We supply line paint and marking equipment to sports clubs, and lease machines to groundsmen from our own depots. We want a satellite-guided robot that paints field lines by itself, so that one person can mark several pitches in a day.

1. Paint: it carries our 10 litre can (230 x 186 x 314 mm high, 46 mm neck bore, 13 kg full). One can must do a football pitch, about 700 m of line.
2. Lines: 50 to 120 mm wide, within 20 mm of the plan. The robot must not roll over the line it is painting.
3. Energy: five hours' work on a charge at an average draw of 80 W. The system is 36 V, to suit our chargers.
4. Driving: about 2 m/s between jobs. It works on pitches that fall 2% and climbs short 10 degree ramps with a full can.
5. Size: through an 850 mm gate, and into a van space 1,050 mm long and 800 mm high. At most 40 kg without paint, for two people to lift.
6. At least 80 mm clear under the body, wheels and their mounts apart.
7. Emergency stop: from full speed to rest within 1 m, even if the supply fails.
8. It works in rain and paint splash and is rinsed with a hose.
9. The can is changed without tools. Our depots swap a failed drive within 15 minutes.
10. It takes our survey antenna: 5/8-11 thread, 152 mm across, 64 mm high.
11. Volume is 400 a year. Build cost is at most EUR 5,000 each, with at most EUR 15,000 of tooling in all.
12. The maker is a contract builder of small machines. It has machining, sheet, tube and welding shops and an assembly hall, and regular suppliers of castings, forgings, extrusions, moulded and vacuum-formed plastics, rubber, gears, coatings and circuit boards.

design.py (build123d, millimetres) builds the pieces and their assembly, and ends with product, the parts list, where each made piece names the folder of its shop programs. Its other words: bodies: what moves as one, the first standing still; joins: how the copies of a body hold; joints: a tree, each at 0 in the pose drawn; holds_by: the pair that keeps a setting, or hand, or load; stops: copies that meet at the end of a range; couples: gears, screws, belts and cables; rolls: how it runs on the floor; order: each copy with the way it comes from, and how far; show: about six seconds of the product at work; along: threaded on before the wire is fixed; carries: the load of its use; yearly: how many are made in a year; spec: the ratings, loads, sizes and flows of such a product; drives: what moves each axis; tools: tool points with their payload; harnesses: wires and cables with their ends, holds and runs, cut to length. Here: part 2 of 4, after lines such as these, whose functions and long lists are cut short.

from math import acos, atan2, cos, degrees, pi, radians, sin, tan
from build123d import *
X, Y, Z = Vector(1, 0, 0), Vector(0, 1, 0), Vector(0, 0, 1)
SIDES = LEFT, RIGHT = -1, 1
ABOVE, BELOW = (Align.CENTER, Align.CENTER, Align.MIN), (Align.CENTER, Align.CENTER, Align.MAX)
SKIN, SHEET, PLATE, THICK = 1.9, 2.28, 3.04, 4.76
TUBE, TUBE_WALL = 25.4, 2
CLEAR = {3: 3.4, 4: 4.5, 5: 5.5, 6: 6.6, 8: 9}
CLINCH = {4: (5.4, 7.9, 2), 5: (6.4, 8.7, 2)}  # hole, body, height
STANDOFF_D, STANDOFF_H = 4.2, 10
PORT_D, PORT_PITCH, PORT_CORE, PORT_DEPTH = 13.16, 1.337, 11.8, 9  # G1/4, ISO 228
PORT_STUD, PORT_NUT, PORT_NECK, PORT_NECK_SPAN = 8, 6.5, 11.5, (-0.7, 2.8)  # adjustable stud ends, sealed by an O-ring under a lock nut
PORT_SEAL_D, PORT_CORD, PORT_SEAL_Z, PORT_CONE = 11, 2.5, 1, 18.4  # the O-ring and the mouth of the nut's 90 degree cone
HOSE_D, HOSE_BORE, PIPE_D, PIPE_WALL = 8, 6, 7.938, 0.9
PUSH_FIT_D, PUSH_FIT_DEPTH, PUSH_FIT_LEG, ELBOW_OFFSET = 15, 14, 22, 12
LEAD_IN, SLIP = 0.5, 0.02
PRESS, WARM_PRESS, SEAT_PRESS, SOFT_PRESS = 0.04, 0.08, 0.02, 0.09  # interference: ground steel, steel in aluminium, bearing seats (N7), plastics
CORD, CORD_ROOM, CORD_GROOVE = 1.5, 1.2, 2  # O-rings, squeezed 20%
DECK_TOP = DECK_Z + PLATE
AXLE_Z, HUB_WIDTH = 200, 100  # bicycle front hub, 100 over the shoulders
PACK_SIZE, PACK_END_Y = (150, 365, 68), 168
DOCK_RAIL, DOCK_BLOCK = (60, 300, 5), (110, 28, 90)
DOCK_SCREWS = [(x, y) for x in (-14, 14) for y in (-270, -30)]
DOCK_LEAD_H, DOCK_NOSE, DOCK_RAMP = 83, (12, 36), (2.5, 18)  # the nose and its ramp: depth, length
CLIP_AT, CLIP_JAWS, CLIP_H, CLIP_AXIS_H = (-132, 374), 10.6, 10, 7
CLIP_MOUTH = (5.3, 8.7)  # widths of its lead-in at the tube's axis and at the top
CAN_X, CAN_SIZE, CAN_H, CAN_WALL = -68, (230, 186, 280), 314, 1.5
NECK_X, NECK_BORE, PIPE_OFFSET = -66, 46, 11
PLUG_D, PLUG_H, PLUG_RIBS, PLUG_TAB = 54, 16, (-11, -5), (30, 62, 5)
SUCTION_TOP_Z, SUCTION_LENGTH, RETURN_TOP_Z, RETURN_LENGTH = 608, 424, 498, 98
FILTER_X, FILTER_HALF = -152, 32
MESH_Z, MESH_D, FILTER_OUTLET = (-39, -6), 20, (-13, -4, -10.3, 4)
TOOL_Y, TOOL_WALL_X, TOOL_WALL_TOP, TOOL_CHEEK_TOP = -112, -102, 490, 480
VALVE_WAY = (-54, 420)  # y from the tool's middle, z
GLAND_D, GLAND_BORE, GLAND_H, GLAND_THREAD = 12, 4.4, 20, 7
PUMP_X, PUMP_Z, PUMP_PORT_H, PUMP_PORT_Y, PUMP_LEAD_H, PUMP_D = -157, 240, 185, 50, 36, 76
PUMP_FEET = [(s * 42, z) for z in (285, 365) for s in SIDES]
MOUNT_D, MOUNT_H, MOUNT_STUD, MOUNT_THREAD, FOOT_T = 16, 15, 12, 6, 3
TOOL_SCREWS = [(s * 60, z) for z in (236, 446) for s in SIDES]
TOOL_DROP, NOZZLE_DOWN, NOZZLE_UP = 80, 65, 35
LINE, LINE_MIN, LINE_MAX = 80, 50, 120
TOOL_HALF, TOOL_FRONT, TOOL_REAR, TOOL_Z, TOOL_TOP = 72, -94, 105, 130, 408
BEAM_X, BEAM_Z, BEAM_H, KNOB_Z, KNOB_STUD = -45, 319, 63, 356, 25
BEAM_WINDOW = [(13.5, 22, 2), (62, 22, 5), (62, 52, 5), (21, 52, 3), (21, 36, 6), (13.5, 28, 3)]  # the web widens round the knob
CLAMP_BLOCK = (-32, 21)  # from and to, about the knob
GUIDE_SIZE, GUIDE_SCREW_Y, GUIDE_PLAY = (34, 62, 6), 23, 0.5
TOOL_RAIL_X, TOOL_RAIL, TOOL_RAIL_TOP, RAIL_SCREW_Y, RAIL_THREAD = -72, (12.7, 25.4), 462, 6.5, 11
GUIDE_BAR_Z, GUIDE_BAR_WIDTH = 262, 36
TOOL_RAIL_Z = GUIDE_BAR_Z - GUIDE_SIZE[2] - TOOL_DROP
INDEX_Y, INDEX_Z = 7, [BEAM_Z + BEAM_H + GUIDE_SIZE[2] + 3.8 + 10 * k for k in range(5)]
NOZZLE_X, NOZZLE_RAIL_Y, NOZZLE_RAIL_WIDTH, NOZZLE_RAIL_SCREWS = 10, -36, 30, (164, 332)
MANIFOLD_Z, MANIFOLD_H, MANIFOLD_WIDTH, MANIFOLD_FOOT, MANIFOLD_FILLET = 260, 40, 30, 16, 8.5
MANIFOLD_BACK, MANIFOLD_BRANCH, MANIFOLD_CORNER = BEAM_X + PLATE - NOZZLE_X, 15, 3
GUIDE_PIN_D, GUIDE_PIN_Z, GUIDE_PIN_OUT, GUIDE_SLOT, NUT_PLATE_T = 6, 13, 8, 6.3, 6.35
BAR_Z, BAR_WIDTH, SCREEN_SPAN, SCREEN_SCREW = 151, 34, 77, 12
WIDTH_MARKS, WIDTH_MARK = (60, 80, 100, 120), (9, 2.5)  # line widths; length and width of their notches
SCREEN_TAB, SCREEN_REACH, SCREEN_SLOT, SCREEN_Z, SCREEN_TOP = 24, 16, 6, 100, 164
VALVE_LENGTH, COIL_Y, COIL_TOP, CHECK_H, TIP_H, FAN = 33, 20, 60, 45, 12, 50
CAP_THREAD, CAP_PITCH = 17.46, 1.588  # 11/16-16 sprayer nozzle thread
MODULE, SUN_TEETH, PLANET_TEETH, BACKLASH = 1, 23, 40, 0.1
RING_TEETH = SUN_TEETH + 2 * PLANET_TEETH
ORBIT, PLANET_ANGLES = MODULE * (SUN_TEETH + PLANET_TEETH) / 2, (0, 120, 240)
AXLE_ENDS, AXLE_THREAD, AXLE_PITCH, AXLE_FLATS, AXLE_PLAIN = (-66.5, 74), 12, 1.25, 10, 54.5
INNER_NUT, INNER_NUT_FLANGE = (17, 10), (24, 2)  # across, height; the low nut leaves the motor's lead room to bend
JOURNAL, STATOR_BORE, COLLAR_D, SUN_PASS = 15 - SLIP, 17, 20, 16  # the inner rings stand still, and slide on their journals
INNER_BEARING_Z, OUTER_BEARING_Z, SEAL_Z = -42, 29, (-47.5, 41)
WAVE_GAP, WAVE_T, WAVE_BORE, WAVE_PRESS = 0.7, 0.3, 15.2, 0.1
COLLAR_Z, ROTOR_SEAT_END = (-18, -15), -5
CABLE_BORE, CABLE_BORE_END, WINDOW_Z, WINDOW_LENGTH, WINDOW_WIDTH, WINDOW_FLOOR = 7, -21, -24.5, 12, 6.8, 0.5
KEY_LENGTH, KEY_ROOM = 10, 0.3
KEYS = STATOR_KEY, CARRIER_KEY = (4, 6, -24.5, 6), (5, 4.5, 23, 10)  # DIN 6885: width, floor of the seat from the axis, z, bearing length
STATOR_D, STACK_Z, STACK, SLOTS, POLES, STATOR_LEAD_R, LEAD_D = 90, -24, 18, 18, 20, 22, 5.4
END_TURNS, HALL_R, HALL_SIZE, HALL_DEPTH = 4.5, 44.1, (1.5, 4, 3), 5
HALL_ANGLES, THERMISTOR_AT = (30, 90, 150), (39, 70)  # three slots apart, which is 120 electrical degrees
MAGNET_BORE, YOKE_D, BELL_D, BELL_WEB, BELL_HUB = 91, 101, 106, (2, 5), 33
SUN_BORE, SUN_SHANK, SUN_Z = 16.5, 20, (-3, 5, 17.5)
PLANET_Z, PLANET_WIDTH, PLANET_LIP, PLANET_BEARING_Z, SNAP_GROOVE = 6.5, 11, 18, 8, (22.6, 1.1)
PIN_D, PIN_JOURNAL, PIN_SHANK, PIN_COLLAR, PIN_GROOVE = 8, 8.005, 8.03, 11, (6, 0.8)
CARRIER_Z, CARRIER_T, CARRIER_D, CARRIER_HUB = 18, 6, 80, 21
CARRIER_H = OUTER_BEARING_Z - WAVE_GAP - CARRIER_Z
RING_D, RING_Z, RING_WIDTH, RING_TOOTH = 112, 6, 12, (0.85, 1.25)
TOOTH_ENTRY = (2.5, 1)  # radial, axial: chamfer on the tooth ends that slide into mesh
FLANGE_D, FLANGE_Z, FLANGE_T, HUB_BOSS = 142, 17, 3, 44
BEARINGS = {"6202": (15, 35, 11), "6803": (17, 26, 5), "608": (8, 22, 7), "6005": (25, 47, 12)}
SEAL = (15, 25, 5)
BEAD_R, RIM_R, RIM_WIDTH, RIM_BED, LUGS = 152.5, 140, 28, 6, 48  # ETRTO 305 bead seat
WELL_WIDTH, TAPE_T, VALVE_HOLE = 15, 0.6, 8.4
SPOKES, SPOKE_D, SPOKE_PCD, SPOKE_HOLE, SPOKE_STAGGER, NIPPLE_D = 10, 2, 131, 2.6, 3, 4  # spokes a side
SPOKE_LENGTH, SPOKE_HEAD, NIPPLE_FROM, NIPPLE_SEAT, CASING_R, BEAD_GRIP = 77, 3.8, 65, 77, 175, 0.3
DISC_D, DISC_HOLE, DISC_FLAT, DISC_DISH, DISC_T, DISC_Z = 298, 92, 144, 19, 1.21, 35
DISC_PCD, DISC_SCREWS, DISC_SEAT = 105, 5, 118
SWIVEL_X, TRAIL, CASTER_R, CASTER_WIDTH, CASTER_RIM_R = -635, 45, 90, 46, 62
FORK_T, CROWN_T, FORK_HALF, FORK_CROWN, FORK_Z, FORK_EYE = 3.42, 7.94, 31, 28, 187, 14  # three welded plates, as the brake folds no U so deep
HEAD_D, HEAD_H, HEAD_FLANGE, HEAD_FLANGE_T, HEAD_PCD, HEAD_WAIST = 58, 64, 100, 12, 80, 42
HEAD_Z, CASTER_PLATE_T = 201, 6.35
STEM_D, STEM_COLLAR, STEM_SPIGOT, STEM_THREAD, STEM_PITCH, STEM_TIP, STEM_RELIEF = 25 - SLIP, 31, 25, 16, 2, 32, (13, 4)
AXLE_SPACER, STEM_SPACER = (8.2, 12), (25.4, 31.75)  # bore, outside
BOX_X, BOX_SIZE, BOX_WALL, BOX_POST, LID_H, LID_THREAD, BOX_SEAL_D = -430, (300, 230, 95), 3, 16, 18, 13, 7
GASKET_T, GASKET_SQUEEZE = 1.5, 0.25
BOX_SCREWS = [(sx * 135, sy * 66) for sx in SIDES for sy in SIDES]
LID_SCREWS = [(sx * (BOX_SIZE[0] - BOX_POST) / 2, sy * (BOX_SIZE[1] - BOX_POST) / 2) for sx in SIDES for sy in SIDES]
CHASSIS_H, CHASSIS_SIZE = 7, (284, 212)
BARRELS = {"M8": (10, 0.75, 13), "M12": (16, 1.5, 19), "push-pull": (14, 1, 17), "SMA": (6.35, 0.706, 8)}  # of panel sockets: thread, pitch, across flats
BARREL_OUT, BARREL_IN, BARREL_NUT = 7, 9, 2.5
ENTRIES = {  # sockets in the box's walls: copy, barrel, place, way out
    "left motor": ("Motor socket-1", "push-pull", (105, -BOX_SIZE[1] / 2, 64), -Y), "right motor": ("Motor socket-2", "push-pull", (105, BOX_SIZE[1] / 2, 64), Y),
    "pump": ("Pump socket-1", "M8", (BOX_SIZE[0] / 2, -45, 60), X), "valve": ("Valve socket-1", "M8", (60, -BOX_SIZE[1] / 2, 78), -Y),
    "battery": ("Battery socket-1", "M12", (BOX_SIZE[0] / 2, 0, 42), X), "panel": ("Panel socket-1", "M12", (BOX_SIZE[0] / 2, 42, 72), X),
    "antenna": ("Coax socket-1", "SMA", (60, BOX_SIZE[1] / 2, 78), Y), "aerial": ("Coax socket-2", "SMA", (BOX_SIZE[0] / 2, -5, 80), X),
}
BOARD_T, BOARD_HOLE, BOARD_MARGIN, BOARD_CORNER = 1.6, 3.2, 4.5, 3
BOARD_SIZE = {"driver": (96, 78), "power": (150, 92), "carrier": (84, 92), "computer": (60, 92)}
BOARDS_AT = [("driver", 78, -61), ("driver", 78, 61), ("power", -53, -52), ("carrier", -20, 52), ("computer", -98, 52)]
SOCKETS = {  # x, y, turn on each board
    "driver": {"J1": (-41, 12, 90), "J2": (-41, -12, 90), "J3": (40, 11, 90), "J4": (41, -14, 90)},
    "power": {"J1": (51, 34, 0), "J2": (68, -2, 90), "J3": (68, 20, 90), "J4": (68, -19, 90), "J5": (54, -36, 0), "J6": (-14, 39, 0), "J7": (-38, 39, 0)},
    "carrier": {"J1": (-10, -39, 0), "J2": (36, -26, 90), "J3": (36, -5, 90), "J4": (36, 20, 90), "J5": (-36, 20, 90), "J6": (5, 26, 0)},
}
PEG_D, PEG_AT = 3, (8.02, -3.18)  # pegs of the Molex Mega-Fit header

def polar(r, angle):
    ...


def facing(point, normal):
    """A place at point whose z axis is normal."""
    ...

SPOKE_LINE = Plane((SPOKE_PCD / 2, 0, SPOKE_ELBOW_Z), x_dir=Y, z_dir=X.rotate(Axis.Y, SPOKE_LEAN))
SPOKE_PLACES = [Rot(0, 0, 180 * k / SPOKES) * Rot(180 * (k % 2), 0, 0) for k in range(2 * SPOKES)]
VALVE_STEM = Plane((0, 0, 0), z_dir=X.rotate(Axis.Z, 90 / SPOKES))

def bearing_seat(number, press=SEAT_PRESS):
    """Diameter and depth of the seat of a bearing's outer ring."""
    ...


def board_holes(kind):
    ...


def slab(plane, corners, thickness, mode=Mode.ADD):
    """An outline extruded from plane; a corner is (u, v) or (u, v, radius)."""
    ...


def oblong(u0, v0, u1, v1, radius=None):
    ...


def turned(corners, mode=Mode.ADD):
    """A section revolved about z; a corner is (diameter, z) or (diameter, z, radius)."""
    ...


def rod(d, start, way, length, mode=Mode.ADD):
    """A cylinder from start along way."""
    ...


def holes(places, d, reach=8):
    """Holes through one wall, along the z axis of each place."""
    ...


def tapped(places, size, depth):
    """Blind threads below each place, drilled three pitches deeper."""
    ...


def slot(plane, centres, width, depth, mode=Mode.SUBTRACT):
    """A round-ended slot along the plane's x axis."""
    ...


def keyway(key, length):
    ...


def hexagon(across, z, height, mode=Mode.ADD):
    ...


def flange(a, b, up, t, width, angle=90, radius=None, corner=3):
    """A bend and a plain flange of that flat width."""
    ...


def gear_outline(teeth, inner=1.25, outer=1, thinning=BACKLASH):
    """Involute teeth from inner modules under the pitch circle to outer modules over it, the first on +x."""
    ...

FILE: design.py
def bell_inside():
    return [(YOKE_D + 1, STACK_Z), (YOKE_D + 0.1, STACK_Z + LEAD_IN), (YOKE_D + 0.1, STACK_Z + STACK), (YOKE_D - 3, STACK_Z + STACK), (YOKE_D - 3, BELL_WEB[0] - 2),
            (BELL_HUB - 3, BELL_WEB[0] - 2), (BELL_HUB - 4, BELL_WEB[0] - 2 + LEAD_IN), (BELL_HUB - 4, BELL_WEB[1])]


def rotor_hub_outside():
    seat = BELL_HUB - 4 + WARM_PRESS
    return [(BELL_HUB, COLLAR_Z[1]), (BELL_HUB, BELL_WEB[0] - 2), (seat, BELL_WEB[0] - 2), (seat, BELL_WEB[1] - LEAD_IN), (seat - 1, BELL_WEB[1])]


def rotor_hub_inside():
    seat, _ = bearing_seat("6803", SEAT_PRESS / 2)
    return [(seat + 1, COLLAR_Z[1]), (seat, COLLAR_Z[1] + LEAD_IN), (seat, ROTOR_SEAT_END), (seat - 3, ROTOR_SEAT_END), (SUN_SHANK, ROTOR_SEAT_END + 1.5), (SUN_SHANK, BELL_WEB[1])]


def make_rotor_hub():
    """Runs on two thin bearings on the axle, and joins bell and sun gear."""
    with BuildPart() as hub:
        turned(rotor_hub_outside() + rotor_hub_inside()[::-1])
    return hub.part


def make_sun_gear():
    foot, shoulder, top = SUN_Z
    with BuildPart() as sun:
        extrude(Plane.XY.offset(shoulder) * gear_outline(SUN_TEETH), top - shoulder)
        turned([(0, foot), (SUN_SHANK + PRESS, foot), (SUN_SHANK + PRESS, shoulder), (0, shoulder)])
        chamfer(sun.edges().sort_by(Axis.Z)[0], LEAD_IN)
        Hole(SUN_BORE / 2)
    return sun.part


def planet_inside():
    seat, _ = bearing_seat("608", SOFT_PRESS)
    lip = PLANET_BEARING_Z - PLANET_Z
    return [(PLANET_LIP, 0), (PLANET_LIP, lip), (seat, lip), (seat, PLANET_WIDTH - LEAD_IN), (seat + 1, PLANET_WIDTH)]


def snap_groove_span():
    start = PLANET_BEARING_Z + BEARINGS["608"][2] - PLANET_Z
    return start, start + SNAP_GROOVE[1]


def planet_entry():
    tip = MODULE * (PLANET_TEETH + 2)
    return [(tip - 2 * TOOTH_ENTRY[0], PLANET_WIDTH), (tip, PLANET_WIDTH - TOOTH_ENTRY[1])]


def make_planet_gear():
    start, end = snap_groove_span()
    (root, top), (tip, low) = planet_entry()
    with BuildPart() as planet:
        extrude(gear_outline(PLANET_TEETH), PLANET_WIDTH)
        turned([(root, top), (2 * tip - root, 2 * low - top), (2 * tip - root, top)], Mode.SUBTRACT)
        turned([(0, 0), *planet_inside(), (0, PLANET_WIDTH)], Mode.SUBTRACT)
        turned(oblong(PLANET_LIP, start, SNAP_GROOVE[0], end), Mode.SUBTRACT)
    return planet.part


def ring_entry():
    tip = MODULE * (RING_TEETH - 2 * RING_TOOTH[0]) - 0.2
    return [(tip + 2 * TOOTH_ENTRY[0], 0), (tip, TOOTH_ENTRY[1])]


def make_ring_gear():
    """Its outside is knurled, as the aluminium shell grows away from it when warm."""
    d = RING_D + WARM_PRESS
    with BuildPart() as ring:
        turned([(0, 0), (d, 0), (d, RING_WIDTH - LEAD_IN), (d - 1, RING_WIDTH), (0, RING_WIDTH)])
        extrude(gear_outline(RING_TEETH, *RING_TOOTH, -BACKLASH), RING_WIDTH, mode=Mode.SUBTRACT)
        turned([(0, 0), *ring_entry(), (0, TOOTH_ENTRY[1])], Mode.SUBTRACT)
    return ring.part


def pin_outline():
    """From the clip's end to the shank in the carrier; the collar's back is z = 0."""
    tip, collar = PLANET_BEARING_Z - CARRIER_Z - 2.2, PLANET_BEARING_Z + BEARINGS["608"][2] - CARRIER_Z
    return [(PIN_JOURNAL - 1, tip), (PIN_JOURNAL, tip + LEAD_IN), (PIN_JOURNAL, collar), (PIN_COLLAR, collar), (PIN_COLLAR, 0), (PIN_SHANK, 0), (PIN_SHANK, CARRIER_T - LEAD_IN), (PIN_SHANK - 1, CARRIER_T)]


def make_planet_pin():
    bearing_end = PLANET_BEARING_Z - CARRIER_Z
    with BuildPart() as pin:
        outline = pin_outline()
        turned([(0, outline[0][1]), *outline, (0, CARRIER_T)])
        turned(oblong(PIN_GROOVE[0], bearing_end - PIN_GROOVE[1], PIN_COLLAR, bearing_end), Mode.SUBTRACT)  # DIN 6799 size 6
    return pin.part


def carrier_outside():
    top = CARRIER_H
    return [(CARRIER_D, 0), (CARRIER_D, CARRIER_T - LEAD_IN), (CARRIER_D - 1, CARRIER_T), (CARRIER_HUB + 7, CARRIER_T), (CARRIER_HUB + 7, top - 1), (CARRIER_HUB, top - 1), (CARRIER_HUB, top)]


def make_planet_carrier():
    """Keyed to the fixed axle."""
    with BuildPart() as carrier:
        turned([(JOURNAL + SLIP, 0), *carrier_outside(), (JOURNAL + SLIP, CARRIER_H)])
        keyway(CARRIER_KEY, CARRIER_H)
        with Locations(*[facing((*polar(ORBIT, a), 0), -Z) for a in PLANET_ANGLES]):
            CounterSinkHole(PIN_D / 2, PIN_D / 2 + LEAD_IN, counter_sink_angle=90)
    return carrier.part


def disc_profile():
    """The hollow face of the dished disc, as radius and depth."""
    return [(DISC_HOLE / 2, 0), (DISC_FLAT / 2, 0), (DISC_D / 2, DISC_DISH)]


def make_wheel_disc():
    dish = atan2(DISC_DISH, (DISC_D - DISC_FLAT) / 2)
    with BuildPart() as disc:
        turned([*[(2 * r, z) for r, z in disc_profile()], (DISC_D + 2 * DISC_T * sin(dish), DISC_DISH - DISC_T * cos(dish)), (DISC_FLAT + 2 * DISC_T * tan(dish / 2), -DISC_T), (DISC_HOLE, -DISC_T)])
        holes(PolarLocations(DISC_PCD / 2, DISC_SCREWS), CLEAR[4])
    return disc.part


# ---------------------------------------------------------------- caster

def head_outside():
    seat = DECK_TOP - HEAD_Z
    top = seat + HEAD_FLANGE_T
    return [(HEAD_D - 2, 0), (HEAD_D, 1), (HEAD_D, seat), (HEAD_FLANGE, seat), (HEAD_FLANGE, top - LEAD_IN), (HEAD_FLANGE - 1, top), (HEAD_D, top), (HEAD_D, HEAD_H - 1), (HEAD_D - 2, HEAD_H)]


def head_inside():
    seat, width = bearing_seat("6005")
    lower = [(seat + 1, 0), (seat, LEAD_IN), (seat, width), (HEAD_WAIST, width)]
    return lower + [(d, HEAD_H - z) for d, z in lower[::-1]]


def make_caster_head():
    with BuildPart() as head:
        turned(head_outside() + head_inside()[::-1])
        holes(PolarLocations(HEAD_PCD / 2, 4, 45), 8, HEAD_H)
    return head.part


def stem_outline():
    """From the spigot in the fork's crown upward; the lower bearing stands on z = 0."""
    crown, seat, tip = FORK_Z + CROWN_T - HEAD_Z, HEAD_H - 0.5, HEAD_H + STEM_TIP
    return [(STEM_SPIGOT, crown - CROWN_T), (STEM_SPIGOT, crown), (STEM_COLLAR, crown), (STEM_COLLAR, 0), (STEM_D, 0), (STEM_D, seat - LEAD_IN), (STEM_D - 1, seat),
            (STEM_THREAD, seat), (STEM_THREAD, tip - 1.2), (STEM_THREAD - 2.4, tip)]


def make_caster_stem():
    outline = stem_outline()
    with BuildPart() as stem:
        turned([(0, outline[0][1]), *outline, (0, outline[-1][1])])
        turned(oblong(STEM_RELIEF[0], HEAD_H - 0.5, STEM_D, HEAD_H - 0.5 + STEM_RELIEF[1]), Mode.SUBTRACT)
    return stem.part


def make_fork_crown():
    with BuildPart() as crown:
        slab(Plane.XY, oblong(-FORK_CROWN, -FORK_HALF, FORK_CROWN, FORK_HALF), CROWN_T)
        holes([(0, 0)], STEM_SPIGOT + 0.4)
    return crown.part


def make_fork_leg():
    """From the middle of the crown's edge down to the trailing axle."""
    drop = FORK_Z - CASTER_R
    with BuildPart() as leg:
        slab(Plane.XY, [(-FORK_CROWN, CROWN_T / 2), (FORK_CROWN, CROWN_T / 2), (FORK_CROWN, -18, 20), (TRAIL + FORK_EYE + 6, -drop - FORK_EYE, 10), (TRAIL - FORK_EYE + 4, -drop - FORK_EYE, 10), (-FORK_CROWN, -18, 20)], FORK_T)
        holes([(TRAIL, -drop)], 8.3)
    return leg.part


def make_spacer(bore, outside, length):
    with BuildPart() as spacer:
        turned(oblong(bore, 0, outside, length))
    return spacer.part


def make_fork_spacer():
    return make_spacer(*AXLE_SPACER, FORK_HALF - CASTER_WIDTH / 2)


def make_bearing_spacer():
    return make_spacer(*AXLE_SPACER, CASTER_WIDTH - 2 * BEARINGS["608"][2])


def make_stem_washer():
    """Of the crown's plate, as the nut bears inside the bearing's bore."""
    return make_spacer(STEM_THREAD + 1, STEM_COLLAR, CROWN_T)


def make_stem_spacer():
    """Keeps the stem nut's pull off the balls of the swivel bearings."""
    return make_spacer(*STEM_SPACER, HEAD_H - 2 * BEARINGS["6005"][2])


# ---------------------------------------------------------------- spray tool

def make_tool_bracket():
    """A channel on the tool wall (x = 0) that holds both ends of the tool rail; the rail's foot is z = 0."""
    radius, half, height, rail = 1.25 * PLATE, TOOL_HALF - 2, TOOL_RAIL_TOP - TOOL_RAIL_Z, TOOL_RAIL_X - TOOL_WALL_X
    with BuildPart() as bracket:
        slab(Plane.YZ, oblong(-half, radius, half, height - radius), PLATE)
        for s, z in zip(SIDES, (radius, height - radius)):
            flange((PLATE, s * half, z), (PLATE, -s * half, z), X, PLATE, rail + 5, radius=radius)
        holes([(rail, s * RAIL_SCREW_Y, z) for s in SIDES for z in (0, height)], CLEAR[5])
        holes([(rail, s * GUIDE_SCREW_Y, 0) for s in SIDES], 10)  # room for the lower guide's screw heads
        for spots, d in ((TOOL_SCREWS, CLEAR[5]), (PUMP_FEET, 13), ([VALVE_WAY], GLAND_D + 10)):
            holes([facing((0, y, z - TOOL_RAIL_Z), X) for y, z in spots], d, 4)
    return bracket.part


def make_tool_rail():
    length = TOOL_RAIL_TOP - TOOL_RAIL_Z
    with BuildPart() as rail:
        Box(*TOOL_RAIL, length, align=ABOVE)
        tapped([facing((0, s * RAIL_SCREW_Y, z), way) for s in SIDES for z, way in ((0, -Z), (length, Z))], 5, RAIL_THREAD)
        holes([facing((0, INDEX_Y, z - TOOL_RAIL_Z), X) for z in INDEX_Z], 4)
    return rail.part


def rail_way(x, height):
    """A window for the tool rail at x, with the holes for a guide's nuts at its top."""
    slab(Plane.XY, oblong(x - 8, -14.5, x + 8, 14.5, 1.5), height, Mode.SUBTRACT)
    holes([(x, s * GUIDE_SCREW_Y, height) for s in SIDES], CLINCH[4][0])


def make_guide_bar():
    """Carries the lower guide so far below the upper one that the tool slides wherever it is held."""
    with BuildPart() as bar:
        Box(GUIDE_BAR_WIDTH, 2 * TOOL_HALF, SHEET, align=ABOVE)
        rail_way(0, SHEET)
    return bar.part


def make_tool_beam():
    """Cross member of the carrier: a channel with two windows, its rear face on x = 0."""
    rail = TOOL_RAIL_X - BEAM_X
    with BuildPart() as beam:
        slab(Plane.YZ, oblong(-TOOL_HALF, 2 * SHEET, TOOL_HALF, BEAM_H - 2 * SHEET), -SHEET)
        for s, z in zip(SIDES, (2 * SHEET, BEAM_H - 2 * SHEET)):
            flange((-SHEET, -s * TOOL_HALF, z), (-SHEET, s * TOOL_HALF, z), -X, SHEET, BEAM_X - TOOL_FRONT - 8)
            slab(Plane.YZ, [(s * y, *more) for y, *more in BEAM_WINDOW], -SHEET, Mode.SUBTRACT)
        rail_way(rail, BEAM_H)
        holes([facing((0, 0, KNOB_Z - BEAM_Z), X)], CLEAR[6], 4)
        holes([facing((0, NOZZLE_RAIL_Y, NOZZLE_RAIL_SCREWS[1] - BEAM_Z), X)], CLINCH[5][0], 4)
    return beam.part


def make_clamp_block():
    """Welded inside the tool beam; it leads the clamp knob's thrust to the flanges. The thread's axis is x."""
    with BuildPart() as block:
        slab(Plane.YZ.offset(-TOOL_RAIL[0] / 2), oblong(-TOOL_RAIL[1] / 2, CLAMP_BLOCK[0], TOOL_RAIL[1] / 2, CLAMP_BLOCK[1]), TOOL_RAIL[0])
        holes([facing((0, 0, 0), X)], 6)
    return block.part


def make_rail_guide():
    with BuildPart() as guide:
        with BuildSketch():
            RectangleRounded(*GUIDE_SIZE[:2], 4)
            Rectangle(TOOL_RAIL[0] + GUIDE_PLAY, TOOL_RAIL[1] + GUIDE_PLAY, mode=Mode.SUBTRACT)
        extrude(amount=GUIDE_SIZE[2])
        holes([(0, s * GUIDE_SCREW_Y) for s in SIDES], CLEAR[4])
    return guide.part


def make_tool_side():
    """An open triangular frame, from the carrier's lower edge."""
    height, post = TOOL_TOP - TOOL_Z, TOOL_FRONT + 13
    with BuildPart() as side:
        slab(Plane.XY, [(TOOL_FRONT, 0, 4), (TOOL_REAR + 3, 0, 4), (TOOL_REAR + 3, 32, 10), (BEAM_X, height, 10), (TOOL_FRONT, height, 4)], PLATE)
        slab(Plane.XY, [(BEAM_X + 8, 30, 5), (94, 30, 5), (40, 117, 5), (BEAM_X + 8, 52, 5)], PLATE, Mode.SUBTRACT)
        slab(Plane.XY, [(post, 54, 5), (BEAM_X - 10, 54, 5), (26, 122, 4), (post, 122, 5)], PLATE, Mode.SUBTRACT)
        slab(Plane.XY, [(post, 135, 5), (29, 135, 5), (0, 181, 5), (post, 181, 5)], PLATE, Mode.SUBTRACT)
    return side.part


def screen_slots():
    middle = (LINE_MIN + LINE_MAX) / 4 - SCREEN_SCREW
    for s in SIDES:
        slot(Plane((0, s * middle, 0), x_dir=Y, z_dir=-Z), (LINE_MAX - LINE_MIN) / 2 + 5 - SCREEN_SLOT, SCREEN_SLOT, SHEET)


def make_rear_screen_bar():
    """About the middle of its slots, the top face on z = 0."""
    rear = TOOL_REAR - NOZZLE_X - SCREEN_SPAN
    with BuildPart() as bar:
        slab(Plane.XY, oblong(rear - BAR_WIDTH, -TOOL_HALF, rear - 2 * SHEET, TOOL_HALF), -SHEET)
        flange((rear - 2 * SHEET, TOOL_HALF, -SHEET), (rear - 2 * SHEET, -TOOL_HALF, -SHEET), -Z, SHEET, BAR_Z - TOOL_Z - 2 * SHEET)
        screen_slots()
        with Locations(*[(WIDTH_MARK[0] / 2, s * (line / 2 - SCREEN_SCREW)) for s in SIDES for line in WIDTH_MARKS]):
            Box(*WIDTH_MARK, SHEET, align=BELOW, mode=Mode.SUBTRACT)
    return bar.part


def make_front_screen_bar():
    """Its upright leg carries the foot of the nozzle rail."""
    rear = BEAM_X - NOZZLE_X + SCREEN_SPAN
    with BuildPart() as bar:
        slab(Plane.XY, oblong(rear - BAR_WIDTH, -TOOL_HALF, rear - 2 * SHEET, TOOL_HALF), -SHEET)
        flange((rear - 2 * SHEET, -TOOL_HALF, 0), (rear - 2 * SHEET, TOOL_HALF, 0), Z, SHEET, 19.5)
        screen_slots()
        holes([(TOOL_RAIL_X - NOZZLE_X + SCREEN_SPAN, s * RAIL_SCREW_Y) for s in SIDES], 5)  # a key reaches the rail's screws through these
        holes([facing((rear, NOZZLE_RAIL_Y, NOZZLE_RAIL_SCREWS[0] - BAR_Z), X)], CLINCH[5][0], 4)
    return bar.part


def make_side_screen():
    """Its wetted face is y = 0; two tabs reach inward under the bars, their tops on z = 0."""
    outer, inner, under = SCREEN_SPAN + SCREEN_TAB / 2, SCREEN_SPAN - SCREEN_TAB / 2, BAR_Z - SHEET
    radius = 1.25 * PLATE
    root = -PLATE - radius
    outline = [(40, SCREEN_Z - under, 10), (outer, -26, 6), (outer, root), (inner, root), (inner, root - 4), (46, root - 4), (44, SCREEN_TOP - under, 5)]
    with BuildPart() as screen:
        slab(Plane.XZ, [(s * c[0], *c[1:]) for s in SIDES for c in outline[::s]], -PLATE)
        for x in (-SCREEN_SPAN, SCREEN_SPAN):
            flange((x + SCREEN_TAB / 2, 0, root), (x - SCREEN_TAB / 2, 0, root), -Y, PLATE, SCREEN_REACH, radius=radius)
            holes([(x, -SCREEN_SCREW)], CLINCH[5][0])
    return screen.part


def make_nozzle_rail():
    """About the manifold's middle; the ends of its slot stop the guide pins."""
    low, high = (z - MANIFOLD_Z for z in NOZZLE_RAIL_SCREWS)
    with BuildPart() as rail:
        slab(Plane.XY, oblong(-NOZZLE_RAIL_WIDTH / 2, low - 9, NOZZLE_RAIL_WIDTH / 2, high + 9, 4), PLATE)
        slot(Plane((0, (NOZZLE_UP - NOZZLE_DOWN) / 2, 0), x_dir=Y, z_dir=Z), NOZZLE_UP + NOZZLE_DOWN + 2 * GUIDE_PIN_Z + GUIDE_PIN_D - GUIDE_SLOT, GUIDE_SLOT, PLATE)
        holes([(0, low), (0, high)], CLEAR[5])
    return rail.part


def make_nut_plate():
    with BuildPart() as plate:
        slab(Plane.XY, oblong(-11, -MANIFOLD_H / 2 - 1.5, 11, MANIFOLD_H / 2 + 1.5, 4), NUT_PLATE_T)
        holes([(0, s * GUIDE_PIN_Z) for s in SIDES], GUIDE_SLOT)
        holes([(0, 0)], 6)
    return plate.part


def manifold_outline():
    half, foot, left = MANIFOLD_WIDTH / 2, MANIFOLD_BACK + MANIFOLD_FOOT, NOZZLE_RAIL_Y - NOZZLE_RAIL_WIDTH / 2
    r = MANIFOLD_CORNER
    return [(MANIFOLD_BACK, left, r), (foot, left, r), (foot, -half, MANIFOLD_FILLET), (half, -half, r), (half, MANIFOLD_BRANCH, r), (MANIFOLD_BACK, MANIFOLD_BRANCH, r)]


def make_manifold():
    """The nozzle's slider and the tee of the paint circuit: in at the top, nozzle below, return valve to the right."""
    with BuildPart() as manifold:
        slab(Plane.XY.offset(-MANIFOLD_H / 2), manifold_outline(), MANIFOLD_H)
        Hole(PORT_CORE / 2)
        rod(PORT_CORE, (0, MANIFOLD_BRANCH, 0), -Y, MANIFOLD_BRANCH, Mode.SUBTRACT)
        for mouth in (Z * MANIFOLD_H / 2, Z * -MANIFOLD_H / 2, Y * MANIFOLD_BRANCH):
            rod(PORT_D, mouth, -mouth, PORT_DEPTH, Mode.SUBTRACT)
        holes([facing((MANIFOLD_BACK, NOZZLE_RAIL_Y, 0), X)], CLEAR[6], MANIFOLD_FOOT)
        holes([facing((MANIFOLD_BACK, NOZZLE_RAIL_Y, s * GUIDE_PIN_Z), X) for s in SIDES], GUIDE_PIN_D, MANIFOLD_FOOT)
    return manifold.part


def make_pipe(length):
    with BuildPart() as pipe:
        turned(oblong(PIPE_D - 2 * PIPE_WALL, -length, PIPE_D, 0))
    return pipe.part


def make_suction_tube():
    return make_pipe(SUCTION_LENGTH)


def make_return_tube():
    return make_pipe(RETURN_LENGTH)


def make_filter_stem():
    return make_pipe(NECK_X - FILTER_X - PUSH_FIT_LEG - FILTER_HALF + 2 * PUSH_FIT_DEPTH)


# ---------------------------------------------------------------- electronics

def make_chassis_plate():
    (length, width), notch = CHASSIS_SIZE, 14
    corner = [(length / 2, width / 2 - notch), (length / 2 - notch, width / 2 - notch), (length / 2 - notch, width / 2)]
    with BuildPart() as plate:
        slab(Plane.XY, [(sx * u, sy * v, 2) for sx, sy in ((1, 1), (-1, 1), (-1, -1), (1, -1)) for u, v in corner[::sx * sy]], SKIN)
        holes(BOX_SCREWS, CLEAR[5])
        holes([(x + u, y + v) for kind, x, y in BOARDS_AT for u, v in board_holes(kind)], STANDOFF_D)
    return plate.part


def make_board(kind):
    with BuildPart() as board:
        with BuildSketch():
            RectangleRounded(*BOARD_SIZE[kind], BOARD_CORNER)
        extrude(amount=BOARD_T)
        holes(board_holes(kind), BOARD_HOLE)
    return board.part


def make_driver_board():
    return make_board("driver")


def make_power_board():
    x, y, _ = SOCKETS["power"]["J1"]
    with BuildPart() as board:
        add(make_board("power"))
        holes([(x + s * PEG_AT[0], y + PEG_AT[1]) for s in SIDES], PEG_D)
    return board.part


def make_carrier_board():
    return make_board("carrier")


# ---------------------------------------------------------------- standard parts

def shank(d, length):
    return [(0, -length), (0.76 * d, -length), (d, 0.12 * d - length), (d, 0)]


def make_button_screw(d, length):
    with BuildPart() as screw:
        turned([*shank(d, length), (1.9 * d, 0), (1.9 * d, 0.08 * d), (1.6 * d, 0.32 * d), (0.8 * d, 0.55 * d), (0, 0.55 * d)])
        hexagon(0.6 * d, 0.2 * d, d, Mode.SUBTRACT)
    return screw.part


def make_hex_bolt(d, length, across, head):
    with BuildPart() as bolt:
        turned([*shank(d, length), (0, 0)])
        hexagon(across, 0, head)
    return bolt.part


def make_nut(d, across, height, insert=0):
    with BuildPart() as nut:
        hexagon(across, 0, height)
        if insert:
            rod(0.92 * across, (0, 0, height), Z, insert)
        Hole(d / 2)
    return nut.part


def make_inner_axle_nut():
    # The serrations under its flange are left plain
    with BuildPart() as nut:
        hexagon(INNER_NUT[0], 0, INNER_NUT[1])
        rod(INNER_NUT_FLANGE[0], (0, 0, 0), Z, INNER_NUT_FLANGE[1])
        Hole(AXLE_THREAD / 2)
    return nut.part


def make_ring(bore, outside, height):
    with BuildPart() as ring:
        turned(oblong(bore, 0, outside, height))
    return ring.part


def make_clinch_nut(size):
    hole, body, height = CLINCH[size]
    with BuildPart() as nut:
        turned([(size, -0.9), (hole, -0.9), (hole, 0), (body, 0), (body, height), (size, height)])
    return nut.part


def make_bearing_rings(number):
    bore, outside, width = BEARINGS[number]
    race = bore + 0.32 * (outside - bore)
    return make_ring(bore, race, width), make_ring(race + 0.6, outside, width)


def make_shaft_seal():
    bore, outside, width = SEAL
    with BuildPart() as seal:
        turned([(outside + 0.25, 0), (outside + 0.25, width), (bore + 2, width), (bore, 1.5), (bore, 1), (bore + 2, 1), (bore + 4, width - 1.2), (outside - 2.4, width - 1.2), (outside - 2.4, 0)])
    return seal.part


def make_stator_key():
    width, _, _, length = STATOR_KEY
    with BuildPart() as key:
        slot(Plane((0, 0, 0), x_dir=Z, z_dir=X), length, width, width, Mode.ADD)
    return key.part


def make_carrier_key():
    with BuildPart() as key:
        Box(CARRIER_KEY[0], CARRIER_KEY[0], KEY_LENGTH, align=(Align.MIN, Align.CENTER, Align.CENTER))
    return key.part


def make_o_ring(bore, cord=CORD):
    with BuildPart() as ring:
        Torus((bore + cord) / 2, cord / 2)
    return ring.part


def make_wave_washer():
    """Takes up the end play of the hub's bearings."""
    half, low, high = CARRIER_HUB / 2 + 0.1, -WAVE_PRESS, WAVE_GAP + WAVE_PRESS - WAVE_T
    with BuildPart() as washer:
        with BuildSketch(Plane.XZ):
            with BuildLine():
                for lift in (0, WAVE_T):
                    ThreePointArc((-half, low + lift), (0, high + lift), (half, low + lift))
                for s in SIDES:
                    Line((s * half, low), (s * half, low + WAVE_T))
            make_face()
        extrude(amount=half, both=True)
        turned(oblong(WAVE_BORE, -1, CARRIER_HUB, 2), Mode.INTERSECT)
    return washer.part


def make_snap_ring():
    with BuildPart() as ring:
        turned(oblong(SNAP_GROOVE[0] - 3.5, 0, SNAP_GROOVE[0], 1))
        slab(Plane.XY, oblong(0, -2.5, SNAP_GROOVE[0], 2.5), 1, Mode.SUBTRACT)
    return ring.part


def make_lead_bush():
    with BuildPart() as bush:
        turned([(LEAD_D, -1.5), (CABLE_BORE + 2.5, -1.5), (CABLE_BORE + 2.5, 0), (CABLE_BORE + 0.5, 0), (CABLE_BORE + 0.5, 6), (CABLE_BORE - 0.5, 7.5), (LEAD_D, 7.5)])
    return bush.part


def make_e_clip():
    with BuildPart() as clip:
        turned(oblong(PIN_GROOVE[0], 0, 12, 0.7))
        slab(Plane.XY, oblong(0, -2.6, 7, 2.6), 1, Mode.SUBTRACT)
    return clip.part


def make_guide_pin():
    with BuildPart() as pin:
        Cylinder(GUIDE_PIN_D / 2, 20, align=ABOVE)
        chamfer(pin.edges().filter_by(GeomType.CIRCLE), 0.6)
    return pin.part


def make_knob():
    with BuildPart() as knob:
        turned([*shank(6, KNOB_STUD), (14, 0), (15, 10), (32, 12), (32, 21, 3), (0, 21)])
        holes(PolarLocations(18, 8), 8, 22)
    return knob.part


def make_thumb_screw():
    with BuildPart() as screw:
        turned([*shank(5, 8), (10, 0), (10, 7.5), (20, 7.5), (20, 11.5, 0.5), (0, 11.5)])
    return screw.part


def make_grommet(hole, wall):
    with BuildPart() as grommet:
        turned([(hole - 5, 2, 0.8), (hole + 5, 2, 1), (hole + 5, 0), (hole, 0), (hole, -wall), (hole + 2, -wall), (hole - 1, -wall - 2.5), (hole - 5, -wall - 2.5, 0.8)])
    return grommet.part


def make_gland():
    with BuildPart() as gland:
        turned([(0, -GLAND_THREAD), (GLAND_D, -GLAND_THREAD), (GLAND_D, 5.5), (16.8, 5.5), (16.8, GLAND_H, 3), (0, GLAND_H)])
        hexagon(15, 0, 3.5)
        Hole(GLAND_BORE / 2)
    return gland.part


def make_tube_plug(tube):
    shank_d = tube - 2 * TUBE_WALL + SOFT_PRESS
    with BuildPart() as plug:
        turned([(0, -2.5), (tube - 1, -2.5, 1.5), (tube - 1, 0), (shank_d, 0), (shank_d, 11), (shank_d - 2, 13), (shank_d - 4, 13), (shank_d - 4, 0), (0, 0)])
    return plug.part


def make_bumper():
    with BuildPart() as bumper:
        Cone(6.7, 8, 3, align=BELOW)
    return bumper.part


# ---------------------------------------------------------------- bought units: motor and wheels

def hall_places():
    return [Rot(0, 0, angle) * Pos(HALL_R, 0, STACK_Z + HALL_DEPTH) for angle in HALL_ANGLES]


def make_stator():
    """Laminations on a keyed spider; the leads pass through the gap in its hub."""
    foot = INNER_BEARING_Z + BEARINGS["6202"][2]
    with BuildPart() as stator:
        with BuildSketch(Plane.XY.offset(STACK_Z)):
            Circle(STATOR_D / 2)
            Circle(STATOR_D / 2 - 2.5, mode=Mode.SUBTRACT)
            with PolarLocations(STATOR_D / 2, SLOTS, 180 / SLOTS):
                Rectangle(8, 2.5, mode=Mode.SUBTRACT)
            with PolarLocations(35, SLOTS):
                Rectangle(17, 5)
            Circle(28)
            Circle(23, mode=Mode.SUBTRACT)
        extrude(amount=STACK)
        turned([(STATOR_BORE, foot), (21, foot), (30, foot + 2), (30, COLLAR_Z[0] - 3), (48, COLLAR_Z[0] - 3), (48, COLLAR_Z[0]), (STATOR_BORE, COLLAR_Z[0])])
        keyway(STATOR_KEY, foot)
        with Locations(*hall_places()):
            Box(3, HALL_SIZE[1], HALL_DEPTH, align=BELOW, mode=Mode.SUBTRACT)
        slab(Plane.XY.offset(COLLAR_Z[0] - 3), oblong(-16, -4, 0, 4), foot, Mode.SUBTRACT)
    return stator.part


def make_winding():
    with BuildPart() as winding:
        with BuildSketch(Plane((29.5, 0, STACK_Z + STACK / 2), x_dir=Y, z_dir=X), mode=Mode.PRIVATE) as turns:
            RectangleRounded(10, STACK + 2 * END_TURNS, 4)
            Rectangle(5, STACK, mode=Mode.SUBTRACT)
        coil = extrude(turns.sketch, 12, mode=Mode.PRIVATE)
        with PolarLocations(0, SLOTS):
            add(coil)
        turned(oblong(57, STACK_Z - 3, 62, STACK_Z - 1))
    return winding.part


def make_hall_board():
    """It lies on the end turns. Its sensors stand in notches of the tooth tips, facing the magnets; a thermistor lies between two coils."""
    face, angles = STACK_Z - END_TURNS, range(HALL_ANGLES[0] - 10, HALL_ANGLES[-1] + 11, 10)
    with BuildPart() as board:
        slab(Plane.XY.offset(face), [*[polar(STATOR_D / 2, a) for a in angles], *[polar(35, a) for a in angles[::-1]]], -1)
        with Locations(*hall_places()):
            Box(*HALL_SIZE, align=BELOW)
            Box(0.4, 3, HALL_DEPTH + END_TURNS, align=BELOW)
        rod(2, (*polar(*THERMISTOR_AT), face), Z, 6)
    return board.part


def make_magnet_ring():
    with BuildPart() as ring:
        with BuildSketch(Plane.XY.offset(STACK_Z)):
            Circle(YOKE_D / 2)
            Circle(MAGNET_BORE / 2, mode=Mode.SUBTRACT)
            with PolarLocations(MAGNET_BORE / 2, POLES):
                Rectangle(5, 1.5, mode=Mode.SUBTRACT)
        extrude(amount=STACK)
    return ring.part


def make_spoke():
    corner, seat = SPOKE_LINE.origin, Vector(SPOKE_PCD / 2, 0, FLANGE_Z + FLANGE_T)
    with BuildPart() as spoke:
        with BuildLine():
            FilletPolyline(seat, corner, corner + SPOKE_LINE.z_dir * SPOKE_LENGTH, radius=1.5)
        with BuildSketch(Plane(seat)):
            Circle(SPOKE_D / 2)
        sweep()
        rod(SPOKE_HEAD, seat, Z, 1.2)
    return spoke.part


def make_nipple():
    with BuildPart() as nipple:
        turned([(SPOKE_D, NIPPLE_FROM), (NIPPLE_D, NIPPLE_FROM), (NIPPLE_D, NIPPLE_SEAT), (6.4, NIPPLE_SEAT), (5.6, NIPPLE_SEAT + 2), (SPOKE_D, NIPPLE_SEAT + 2)])
    return nipple.part

def make_rim():
    """Double-walled: the nipples' heads lie sunk under the bed."""
    half, bed = RIM_WIDTH / 2, RIM_R + RIM_BED
    section = [(RIM_R, 7), (BEAD_R - 3, half), (BEAD_R + 5, half), (BEAD_R + 5, half - 2), (BEAD_R, half - 2), (BEAD_R, half - 5), (bed, WELL_WIDTH / 2)]
    with BuildPart() as rim:
        for outline, mode in ((section, Mode.ADD), ([(RIM_R + 2.4, 7.2), (bed - 1.2, 9)], Mode.SUBTRACT)):
            turned([(2 * r, s * z) for s in SIDES for r, z in outline[::s]], mode)
        with Locations(*[place * SPOKE_LINE.location * Pos(0, 0, NIPPLE_SEAT) for place in SPOKE_PLACES]):
            Cylinder(NIPPLE_D / 2 + 0.2, 8, align=BELOW, mode=Mode.SUBTRACT)
            Cylinder(3.5, RIM_BED, align=ABOVE, mode=Mode.SUBTRACT)
        rod(VALVE_HOLE, (0, 0, 0), VALVE_STEM.z_dir, BEAD_R, Mode.SUBTRACT)
    return rim.part


def make_rim_tape():
    bed = RIM_R + RIM_BED
    with BuildPart() as tape:
        turned(oblong(2 * bed, -WELL_WIDTH / 2, 2 * (bed + TAPE_T), WELL_WIDTH / 2))
        rod(VALVE_HOLE, (0, 0, 0), VALVE_STEM.z_dir, BEAD_R, Mode.SUBTRACT)
    return tape.part


def make_tyre():
    bead, casing, pitch = RIM_WIDTH / 2 - 2, AXLE_Z - CASING_R - 3, 360 / LUGS
    with BuildPart() as sector:
        with BuildSketch(Plane.XZ):
            for inset, mode in ((0, Mode.ADD), (3, Mode.SUBTRACT)):
                with Locations(Pos(CASING_R, 0) * Rot(0, 0, 180)):
                    Circle(casing - inset, mode=mode)
                with Locations((BEAD_R - BEAD_GRIP + 6, 0)):
                    Rectangle(12, 2 * (bead - inset), mode=mode)
        revolve(revolution_arc=pitch)
        for lean, width, start in ((0, 11, 0.03), (-33, 10, 0.43), (33, 10, 0.43), (-62, 7, 0.03), (62, 7, 0.03)):  # five staggered rows of lugs
            with BuildSketch(Plane.XZ.rotated((0, 0, start * pitch))):
                with Locations(Pos(CASING_R, 0) * Rot(0, 0, lean) * Pos(casing + 0.75, 0)):
                    Rectangle(4.5, width)
            revolve(revolution_arc=0.54 * pitch)
    skin = sector.faces().sort_by(SortBy.AREA).filter_by(lambda face: face.geom_type != GeomType.PLANE or face.area < 200)
    return Part() + Solid(Shell([face.rotate(Axis.Z, k * pitch) for k in range(LUGS) for face in skin]))


def make_inner_tube():
    """It fills the casing and sinks between the beads into the rim's well."""
    radius, floor = AXLE_Z - CASING_R - 6, RIM_R + RIM_BED + TAPE_T
    with BuildPart() as tube:
        with BuildSketch(Plane.XZ):
            for inset, mode in ((0, Mode.ADD), (1.2, Mode.SUBTRACT)):
                with Locations(Pos(CASING_R, 0) * Rot(0, 0, 180)):
                    Circle(radius - inset, mode=mode)
                with Locations((floor + 8, 0)):
                    Rectangle(16 - 2 * inset, WELL_WIDTH - 2 * inset, mode=mode)
        revolve()
        root = VALVE_STEM.z_dir * (floor + 0.6)
        rod(8, root, -VALVE_STEM.z_dir, 28)  # Schrader valve
        rod(2, root + VALVE_STEM.z_dir * 2, -VALVE_STEM.z_dir, 32, Mode.SUBTRACT)
    return tube.part


def make_caster_wheel():
    half, (seat, width) = CASTER_WIDTH / 2, bearing_seat("608", SOFT_PRESS)
    with BuildPart() as wheel:
        turned(oblong(2 * CASTER_RIM_R - 8, 4 - half, 2 * CASTER_RIM_R, half - 4))
        Cylinder(17, CASTER_WIDTH)
        with PolarLocations(37, 5):
            Box(45, 8, 26)
        Hole(9)
        holes([(0, 0, s * half) for s in SIDES], seat, width)
    return wheel.part


def make_caster_tyre():
    half = CASTER_WIDTH / 2
    section = [(2 * CASTER_RIM_R, half - 4), (2 * CASTER_RIM_R + 12, half), (2 * CASTER_R, half, 18)]
    with BuildPart() as tyre:
        turned([(c[0], s * c[1], *c[2:]) for s in SIDES for c in section[::s]])
    return tyre.part


# ---------------------------------------------------------------- bought units: paint circuit

def push_fit(start, way, length=PUSH_FIT_LEG):
    """The bore of a push-fit leg: the tube's socket, the passage behind it and the neck of the release ring."""
    mouth = Vector(start) + way * length
    rod(HOSE_BORE, Vector(start) - way * 3.5, way, length, Mode.SUBTRACT)
    rod(PIPE_D - SOFT_PRESS, mouth, -way, PUSH_FIT_DEPTH, Mode.SUBTRACT)
    with Locations(facing(mouth - way * 2.5, way)):
        Torus(PUSH_FIT_D / 2, 1, mode=Mode.SUBTRACT)


def make_paint_can():
    length, width, shoulder = CAN_SIZE
    neck = (NECK_X - CAN_X, 0, shoulder - 5)
    with BuildPart() as can:
        Box(*CAN_SIZE, align=ABOVE)
        fillet(can.edges(), 26)
        add(offset(can.part, -CAN_WALL, mode=Mode.PRIVATE), mode=Mode.SUBTRACT)
        rod(NECK_BORE + 6, (neck[0], 0, shoulder - 1), Z, CAN_H - shoulder + 1)
        rod(NECK_BORE, neck, Z, CAN_H, Mode.SUBTRACT)
        with BuildLine():
            FilletPolyline(*[(-66, y, shoulder + z) for y, z in ((-52, -1), (-52, 30), (52, 30), (52, -1))], radius=16)
        with BuildSketch(Plane((-66, -52, shoulder - 1))):
            Circle(10)
        sweep()
    return can.part


def make_can_plug():
    """Only two thin ribs touch the neck; a finger in the tab peels it out."""
    width, reach, thickness = PLUG_TAB
    with BuildPart() as plug:
        turned([(0, -PLUG_H), (NECK_BORE - 6, -PLUG_H), (NECK_BORE - 3, 0), (PLUG_D, 0), (PLUG_D, PLUG_H, 3), (0, PLUG_H)])
        for z in PLUG_RIBS:
            turned([(0, z - 2.5), (NECK_BORE - 6, z - 2.5), (NECK_BORE + 0.4, z - 0.6), (NECK_BORE + 0.4, z + 0.6), (0, z + 0.6)])
        slab(Plane.XY.offset(PLUG_H / 2 - 1), oblong(-width / 2, 0, width / 2, reach, width / 2 - 1), thickness)
        holes([(0, reach - width / 2 - 1)], 20, 22)
        holes([(0, s * PIPE_OFFSET) for s in SIDES], PIPE_D - 0.2, 22)
        holes([(14, 0)], 2, 22)  # vent
    return plug.part


def make_foot_strainer():
    with BuildPart() as strainer:
        turned([(0, -26), (17, -26), (17, 0), (21, 0), (21, 5), (13, 10), (PIPE_D - SOFT_PRESS, 10), (PIPE_D - SOFT_PRESS, 0), (HOSE_BORE, 0), (15, -3), (15, -25), (0, -25)])
        holes([facing((0, 0, z), way) for z in (-8, -14, -20) for way in (X, Y)], 4, 10)
    return strainer.part


def make_union(way):
    """A push-fit union of two tubes: one from below, one along way."""
    with BuildPart() as union:
        Box(PUSH_FIT_D + 1, PUSH_FIT_D + 1, PUSH_FIT_D + 1)
        fillet(union.edges(), 3)
        for leg in (-Z, way):
            rod(PUSH_FIT_D, (0, 0, 0), leg, PUSH_FIT_LEG)
        for leg in (-Z, way):
            push_fit((0, 0, 0), leg)
    return union.part


def make_stud_fitting():
    with BuildPart() as fitting:
        rod(PORT_D, (0, 0, 0), -Z, PORT_DEPTH - 2.5)
        hexagon(17, 0, 8)
        rod(PUSH_FIT_D, (0, 0, 0), Z, PUSH_FIT_LEG)
        push_fit((0, 0, 0), Z)
        Hole(HOSE_BORE / 2)
    return fitting.part


def make_stud_elbow():
    with BuildPart() as elbow:
        turned([(0, 2.5 - PORT_DEPTH), (PORT_D, 2.5 - PORT_DEPTH), (PORT_D, 0), (PUSH_FIT_D + 1, 0), (PUSH_FIT_D + 1, ELBOW_OFFSET + 9, 1), (0, ELBOW_OFFSET + 9)])
        hexagon(17, 0, 4)
        rod(PUSH_FIT_D, (0, 0, ELBOW_OFFSET), X, PUSH_FIT_LEG)
        rod(HOSE_BORE + 1.5, (0, 0, ELBOW_OFFSET + 4), -Z, 30, Mode.SUBTRACT)
        push_fit((0, 0, ELBOW_OFFSET), X)
    return elbow.part


def make_filter_body():
    """The inlet opens inside the mesh, the outlet into the ring outside it."""
    with BuildPart() as body:
        turned([(0, 13), (34, 13, 5), (34, -14), (30, -14), (30, -22), (0, -22)])
        rod(PUSH_FIT_D, X * -FILTER_HALF, X, 2 * FILTER_HALF)
        rod(24, Z * MESH_Z[1], -Z, 40, Mode.SUBTRACT)
        push_fit((0, 0, 0), X, FILTER_HALF)
        rod(HOSE_D, Z * HOSE_D / 2, -Z, 40, Mode.SUBTRACT)
        push_fit(X * -MESH_D / 2, -X, FILTER_HALF - MESH_D / 2)
        slab(Plane.XY, oblong(*FILTER_OUTLET), 2 * MESH_Z[1], Mode.SUBTRACT)
    return body.part


def make_filter_cap():
    with BuildPart() as cap:
        turned([(30, -15), (38, -15), (38, -27), (32, -29), (31, -42, 4), (0, -42), (0, MESH_Z[0]), (24, MESH_Z[0]), (24, -23.7), (30, -23.7)])
        holes([Pos(0, 0, -21) * p for p in PolarLocations(19.5, 12)], 3)
    return cap.part


def make_pump():
    foot = TOOL_WALL_X - PLATE - MOUNT_H - PUMP_X
    with BuildPart() as pump:
        turned([(0, 0), (PUMP_D, 0, 6), (PUMP_D, PUMP_PORT_H - 45), (PUMP_D + 6, PUMP_PORT_H - 22), (0, PUMP_PORT_H - 22)])
        slab(Plane.XY.offset(PUMP_PORT_H - 22), oblong(-43, -43, 43, 43, 24), 44)
        slab(Plane.XY.offset(PUMP_PORT_H + 22), oblong(-22, -19, 22, 19, 5), 16)  # cap of the bypass valve
        rod(24, (0, -PUMP_PORT_Y, PUMP_PORT_H), Y, 2 * PUMP_PORT_Y)
        for y, z in PUMP_FEET:
            slab(Plane.YZ.offset(foot), oblong(0, z - PUMP_Z - 9, 1.2 * y, z - PUMP_Z + 9), -FOOT_T)
            slab(Plane.YZ.offset(foot), oblong(0, z - PUMP_Z - 9, 0.65 * y, z - PUMP_Z + 9), -20)
        holes([facing((foot, y, z - PUMP_Z), X) for y, z in PUMP_FEET], CLEAR[5])
        holes([facing((0, s * PUMP_PORT_Y, PUMP_PORT_H), Y) for s in SIDES], PORT_D, PORT_DEPTH)
        holes([facing((0, 0, PUMP_PORT_H), Y)], HOSE_D, PUMP_PORT_Y)
    return pump.part


def make_pump_mount():
    with BuildPart() as mount:
        turned([*shank(5, MOUNT_STUD), (MOUNT_D, 0), (MOUNT_D, MOUNT_H), (5, MOUNT_H), (5, MOUNT_H - MOUNT_THREAD), (0, MOUNT_H - MOUNT_THREAD)])
    return mount.part


def adjustable_stud(way):
    """A G1/4 stud that enters a port at the origin along way; its plain neck stays under the O-ring for half a turn each way."""
    tip, (sunk, proud) = PORT_DEPTH - 2.5, PORT_NECK_SPAN
    rod(PORT_NECK, way * -PORT_STUD, way, PORT_STUD + tip)
    rod(PORT_D, way * -PORT_STUD, way, PORT_STUD - proud)
    rod(PORT_D, way * -sunk, way, tip + sunk)


def make_port_nut():
    """Locks a stud at any angle; its cone wedges the O-ring against the stud's neck and the port's face."""
    with BuildPart() as nut:
        hexagon(22, 0, PORT_NUT)
        Hole(PORT_D / 2)
        Cone(PORT_CONE / 2, 0, PORT_CONE / 2, align=ABOVE, mode=Mode.SUBTRACT)
    return nut.part


def make_solenoid_valve():
    with BuildPart() as valve:
        slab(Plane.XY.offset(-15), oblong(-15, PORT_STUD, 15, VALVE_LENGTH, 2), 30)
        adjustable_stud(-Y)
        rod(16, (15, COIL_Y, 0), X, 3)
        slab(Plane.XY.offset(17), oblong(-16, COIL_Y - 14, 34, COIL_Y + 14, 4), COIL_TOP - 17)
        rod(12, (0, COIL_Y, 15), Z, COIL_TOP - 10)
        rod(PORT_D, (0, VALVE_LENGTH, 0), -Y, PORT_DEPTH, Mode.SUBTRACT)
        holes([facing((0, 0, 0), Y)], HOSE_BORE, VALVE_LENGTH)
    return valve.part


def make_pressure_valve():
    """A nozzle holder with a diaphragm valve under its side cap."""
    with BuildPart() as valve:
        turned([(0, -PORT_STUD), (22, -PORT_STUD), (22, 10 - CHECK_H), (CAP_THREAD, 10 - CHECK_H), (CAP_THREAD, -CHECK_H), (0, -CHECK_H)])
        adjustable_stud(Z)
        for d, start, length in ((18, 0, 17), (26, 17, 12), (8, 29, 3)):
            rod(d, (start, 0, -PORT_STUD - 14), X, length)
        Hole(HOSE_BORE / 2)
        rod(11, (0, 0, -CHECK_H), Z, 20, Mode.SUBTRACT)
    return valve.part


def make_nozzle_filter():
    with BuildPart() as strainer:
        turned([(7, -1.5), (15, -1.5), (15, 0), (9, 0), (9, 17), (7, 17)])
    return strainer.part


def make_nozzle():
    with BuildPart() as nozzle:
        turned([(7, -1.5), (15, -1.5), (15, -3.5), (11.5, -3.5), (11.5, -TIP_H, 1), (1.2, -TIP_H), (1.2, -9), (7, -6)])
        slab(Plane.XZ.offset(-7), [(-1, -TIP_H), (1, -TIP_H), (0, 2 - TIP_H)], 14, Mode.SUBTRACT)  # the fan lies across the line
    return nozzle.part


def make_nozzle_cap():
    with BuildPart() as cap:
        hexagon(22, -6, 14)
        rod(CAP_THREAD, (0, 0, -3.5), Z, 12, Mode.SUBTRACT)
        Hole(6)
    return cap.part


def make_hose_clip():
    """Parks the suction tube while the can is changed."""
    mouth = list(zip(CLIP_MOUTH, (CLIP_AXIS_H, CLIP_H)))
    with BuildPart() as clip:
        slab(Plane.XY, oblong(-13, -14, 13, 14, 2), 2)
        slab(Plane.XY, oblong(-CLIP_JAWS / 2, -7, CLIP_JAWS / 2, 7), CLIP_H)
        holes([facing((0, 0, CLIP_AXIS_H), Y)], PIPE_D)
        slab(Plane.XZ.offset(-7), [(s * width / 2, z) for s in SIDES for width, z in mouth[::s]], 14, Mode.SUBTRACT)
    return clip.part


# ---------------------------------------------------------------- bought units: electrics

def tee_section(play):
    width, _, neck = DOCK_RAIL
    half = [(width / 2 - 8 + play, 0), (width / 2 - 8 + play, neck - play), (width / 2 + play, neck - play), (width / 2 + play, neck + 4)]
    return [(s * x, z) for s in SIDES for x, z in half[::s]]


def make_battery_dock():
    """Slide rail and contact block; the pack's end meets y = 0. The rail's nose lifts the pack off the bay's floor and centres it."""
    width, depth, height = DOCK_BLOCK
    half, tip, top = DOCK_RAIL[0] / 2, -DOCK_RAIL[1], DOCK_RAIL[2] + 4
    with BuildPart() as dock:
        slab(Plane.XZ, tee_section(0), DOCK_RAIL[1])
        for s in SIDES:
            slab(Plane.XY, [(s * half, tip), (s * (half - DOCK_NOSE[0]), tip), (s * half, tip + DOCK_NOSE[1])], top, Mode.SUBTRACT)
        slab(Plane.YZ.offset(-half), [(tip, top), (tip, top - DOCK_RAMP[0]), (tip + DOCK_RAMP[1], top)], 2 * half, Mode.SUBTRACT)
        slab(Plane.XY, oblong(-width / 2, 0, width / 2, depth, 4), height)
        for s in SIDES:
            rod(5, (s * 12, 0, 36), -Y, 14)
        with Locations(*DOCK_SCREWS):
            Cylinder(2.5, 7.5, align=ABOVE, mode=Mode.SUBTRACT)
    return dock.part


def make_battery():
    width, length, height = PACK_SIZE
    with BuildPart() as pack:
        slab(Plane.XZ, oblong(-width / 2, 1, width / 2, height + 1, 10), length)
        slab(Plane.XZ, tee_section(0.3), DOCK_RAIL[1] + 2, Mode.SUBTRACT)
        slab(Plane.XZ.offset(length), oblong(-45, 36, 45, 58, 8), -22, Mode.SUBTRACT)  # grip
        for s in SIDES:
            rod(5, (s * 12, 0, 36), -Y, 16, Mode.SUBTRACT)
            rod(16, (s * 58, -length, 26), -Y, 3)  # key switch and charging socket
    return pack.part


def box_walls(z, height):
    """Walls and corner posts of the enclosure."""
    x, y = BOX_SIZE[0] / 2, BOX_SIZE[1] / 2
    with BuildSketch(Plane.XY.offset(z)) as walls:
        RectangleRounded(2 * x, 2 * y, 5)
        Rectangle(2 * (x - BOX_WALL), 2 * (y - BOX_POST), mode=Mode.SUBTRACT)
        Rectangle(2 * (x - BOX_POST), 2 * (y - BOX_WALL), mode=Mode.SUBTRACT)
    extrude(walls.sketch, height)


def make_electronics_box():
    length, width, height = BOX_SIZE
    with BuildPart() as box:
        slab(Plane.XY, oblong(-length / 2, -width / 2, length / 2, width / 2, 5), PLATE)
        box_walls(0, height)
        with Locations(*BOX_SCREWS):
            Cylinder(7, CHASSIS_H, align=ABOVE)
        holes(BOX_SCREWS, CLEAR[5])
        holes(BOX_SCREWS, BOX_SEAL_D + 2 * CORD + 0.2, CORD_ROOM)
        holes([(x, y, height) for x, y in LID_SCREWS], 4, LID_THREAD)
        for _, barrel, at, way in ENTRIES.values():
            holes([facing(at, way)], BARRELS[barrel][0] + 0.2)
    return box.part


def make_panel_socket(barrel):
    """Goes in from inside the box with its leads and their plugs on; its flange carries the seal. The wall's outer face is z = 0."""
    d, _, across = BARRELS[barrel]
    with BuildPart() as socket:
        turned([(0, -BOX_WALL - BARREL_IN), (d, -BOX_WALL - BARREL_IN), (d, BARREL_OUT - LEAD_IN), (d - 2 * LEAD_IN, BARREL_OUT), (0, BARREL_OUT)])
        hexagon(across + 2, -BOX_WALL, -4)
    return socket.part


def make_box_gasket():
    with BuildPart() as gasket:
        box_walls(0, GASKET_T)
        holes(LID_SCREWS, 6)
    return gasket.part


def make_box_lid():
    length, width, _ = BOX_SIZE
    with BuildPart() as lid:
        box_walls(0, LID_H)
        slab(Plane.XY.offset(LID_H), oblong(-length / 2, -width / 2, length / 2, width / 2, 5), -BOX_WALL)
        holes(LID_SCREWS, CLEAR[4], LID_H)
    return lid.part
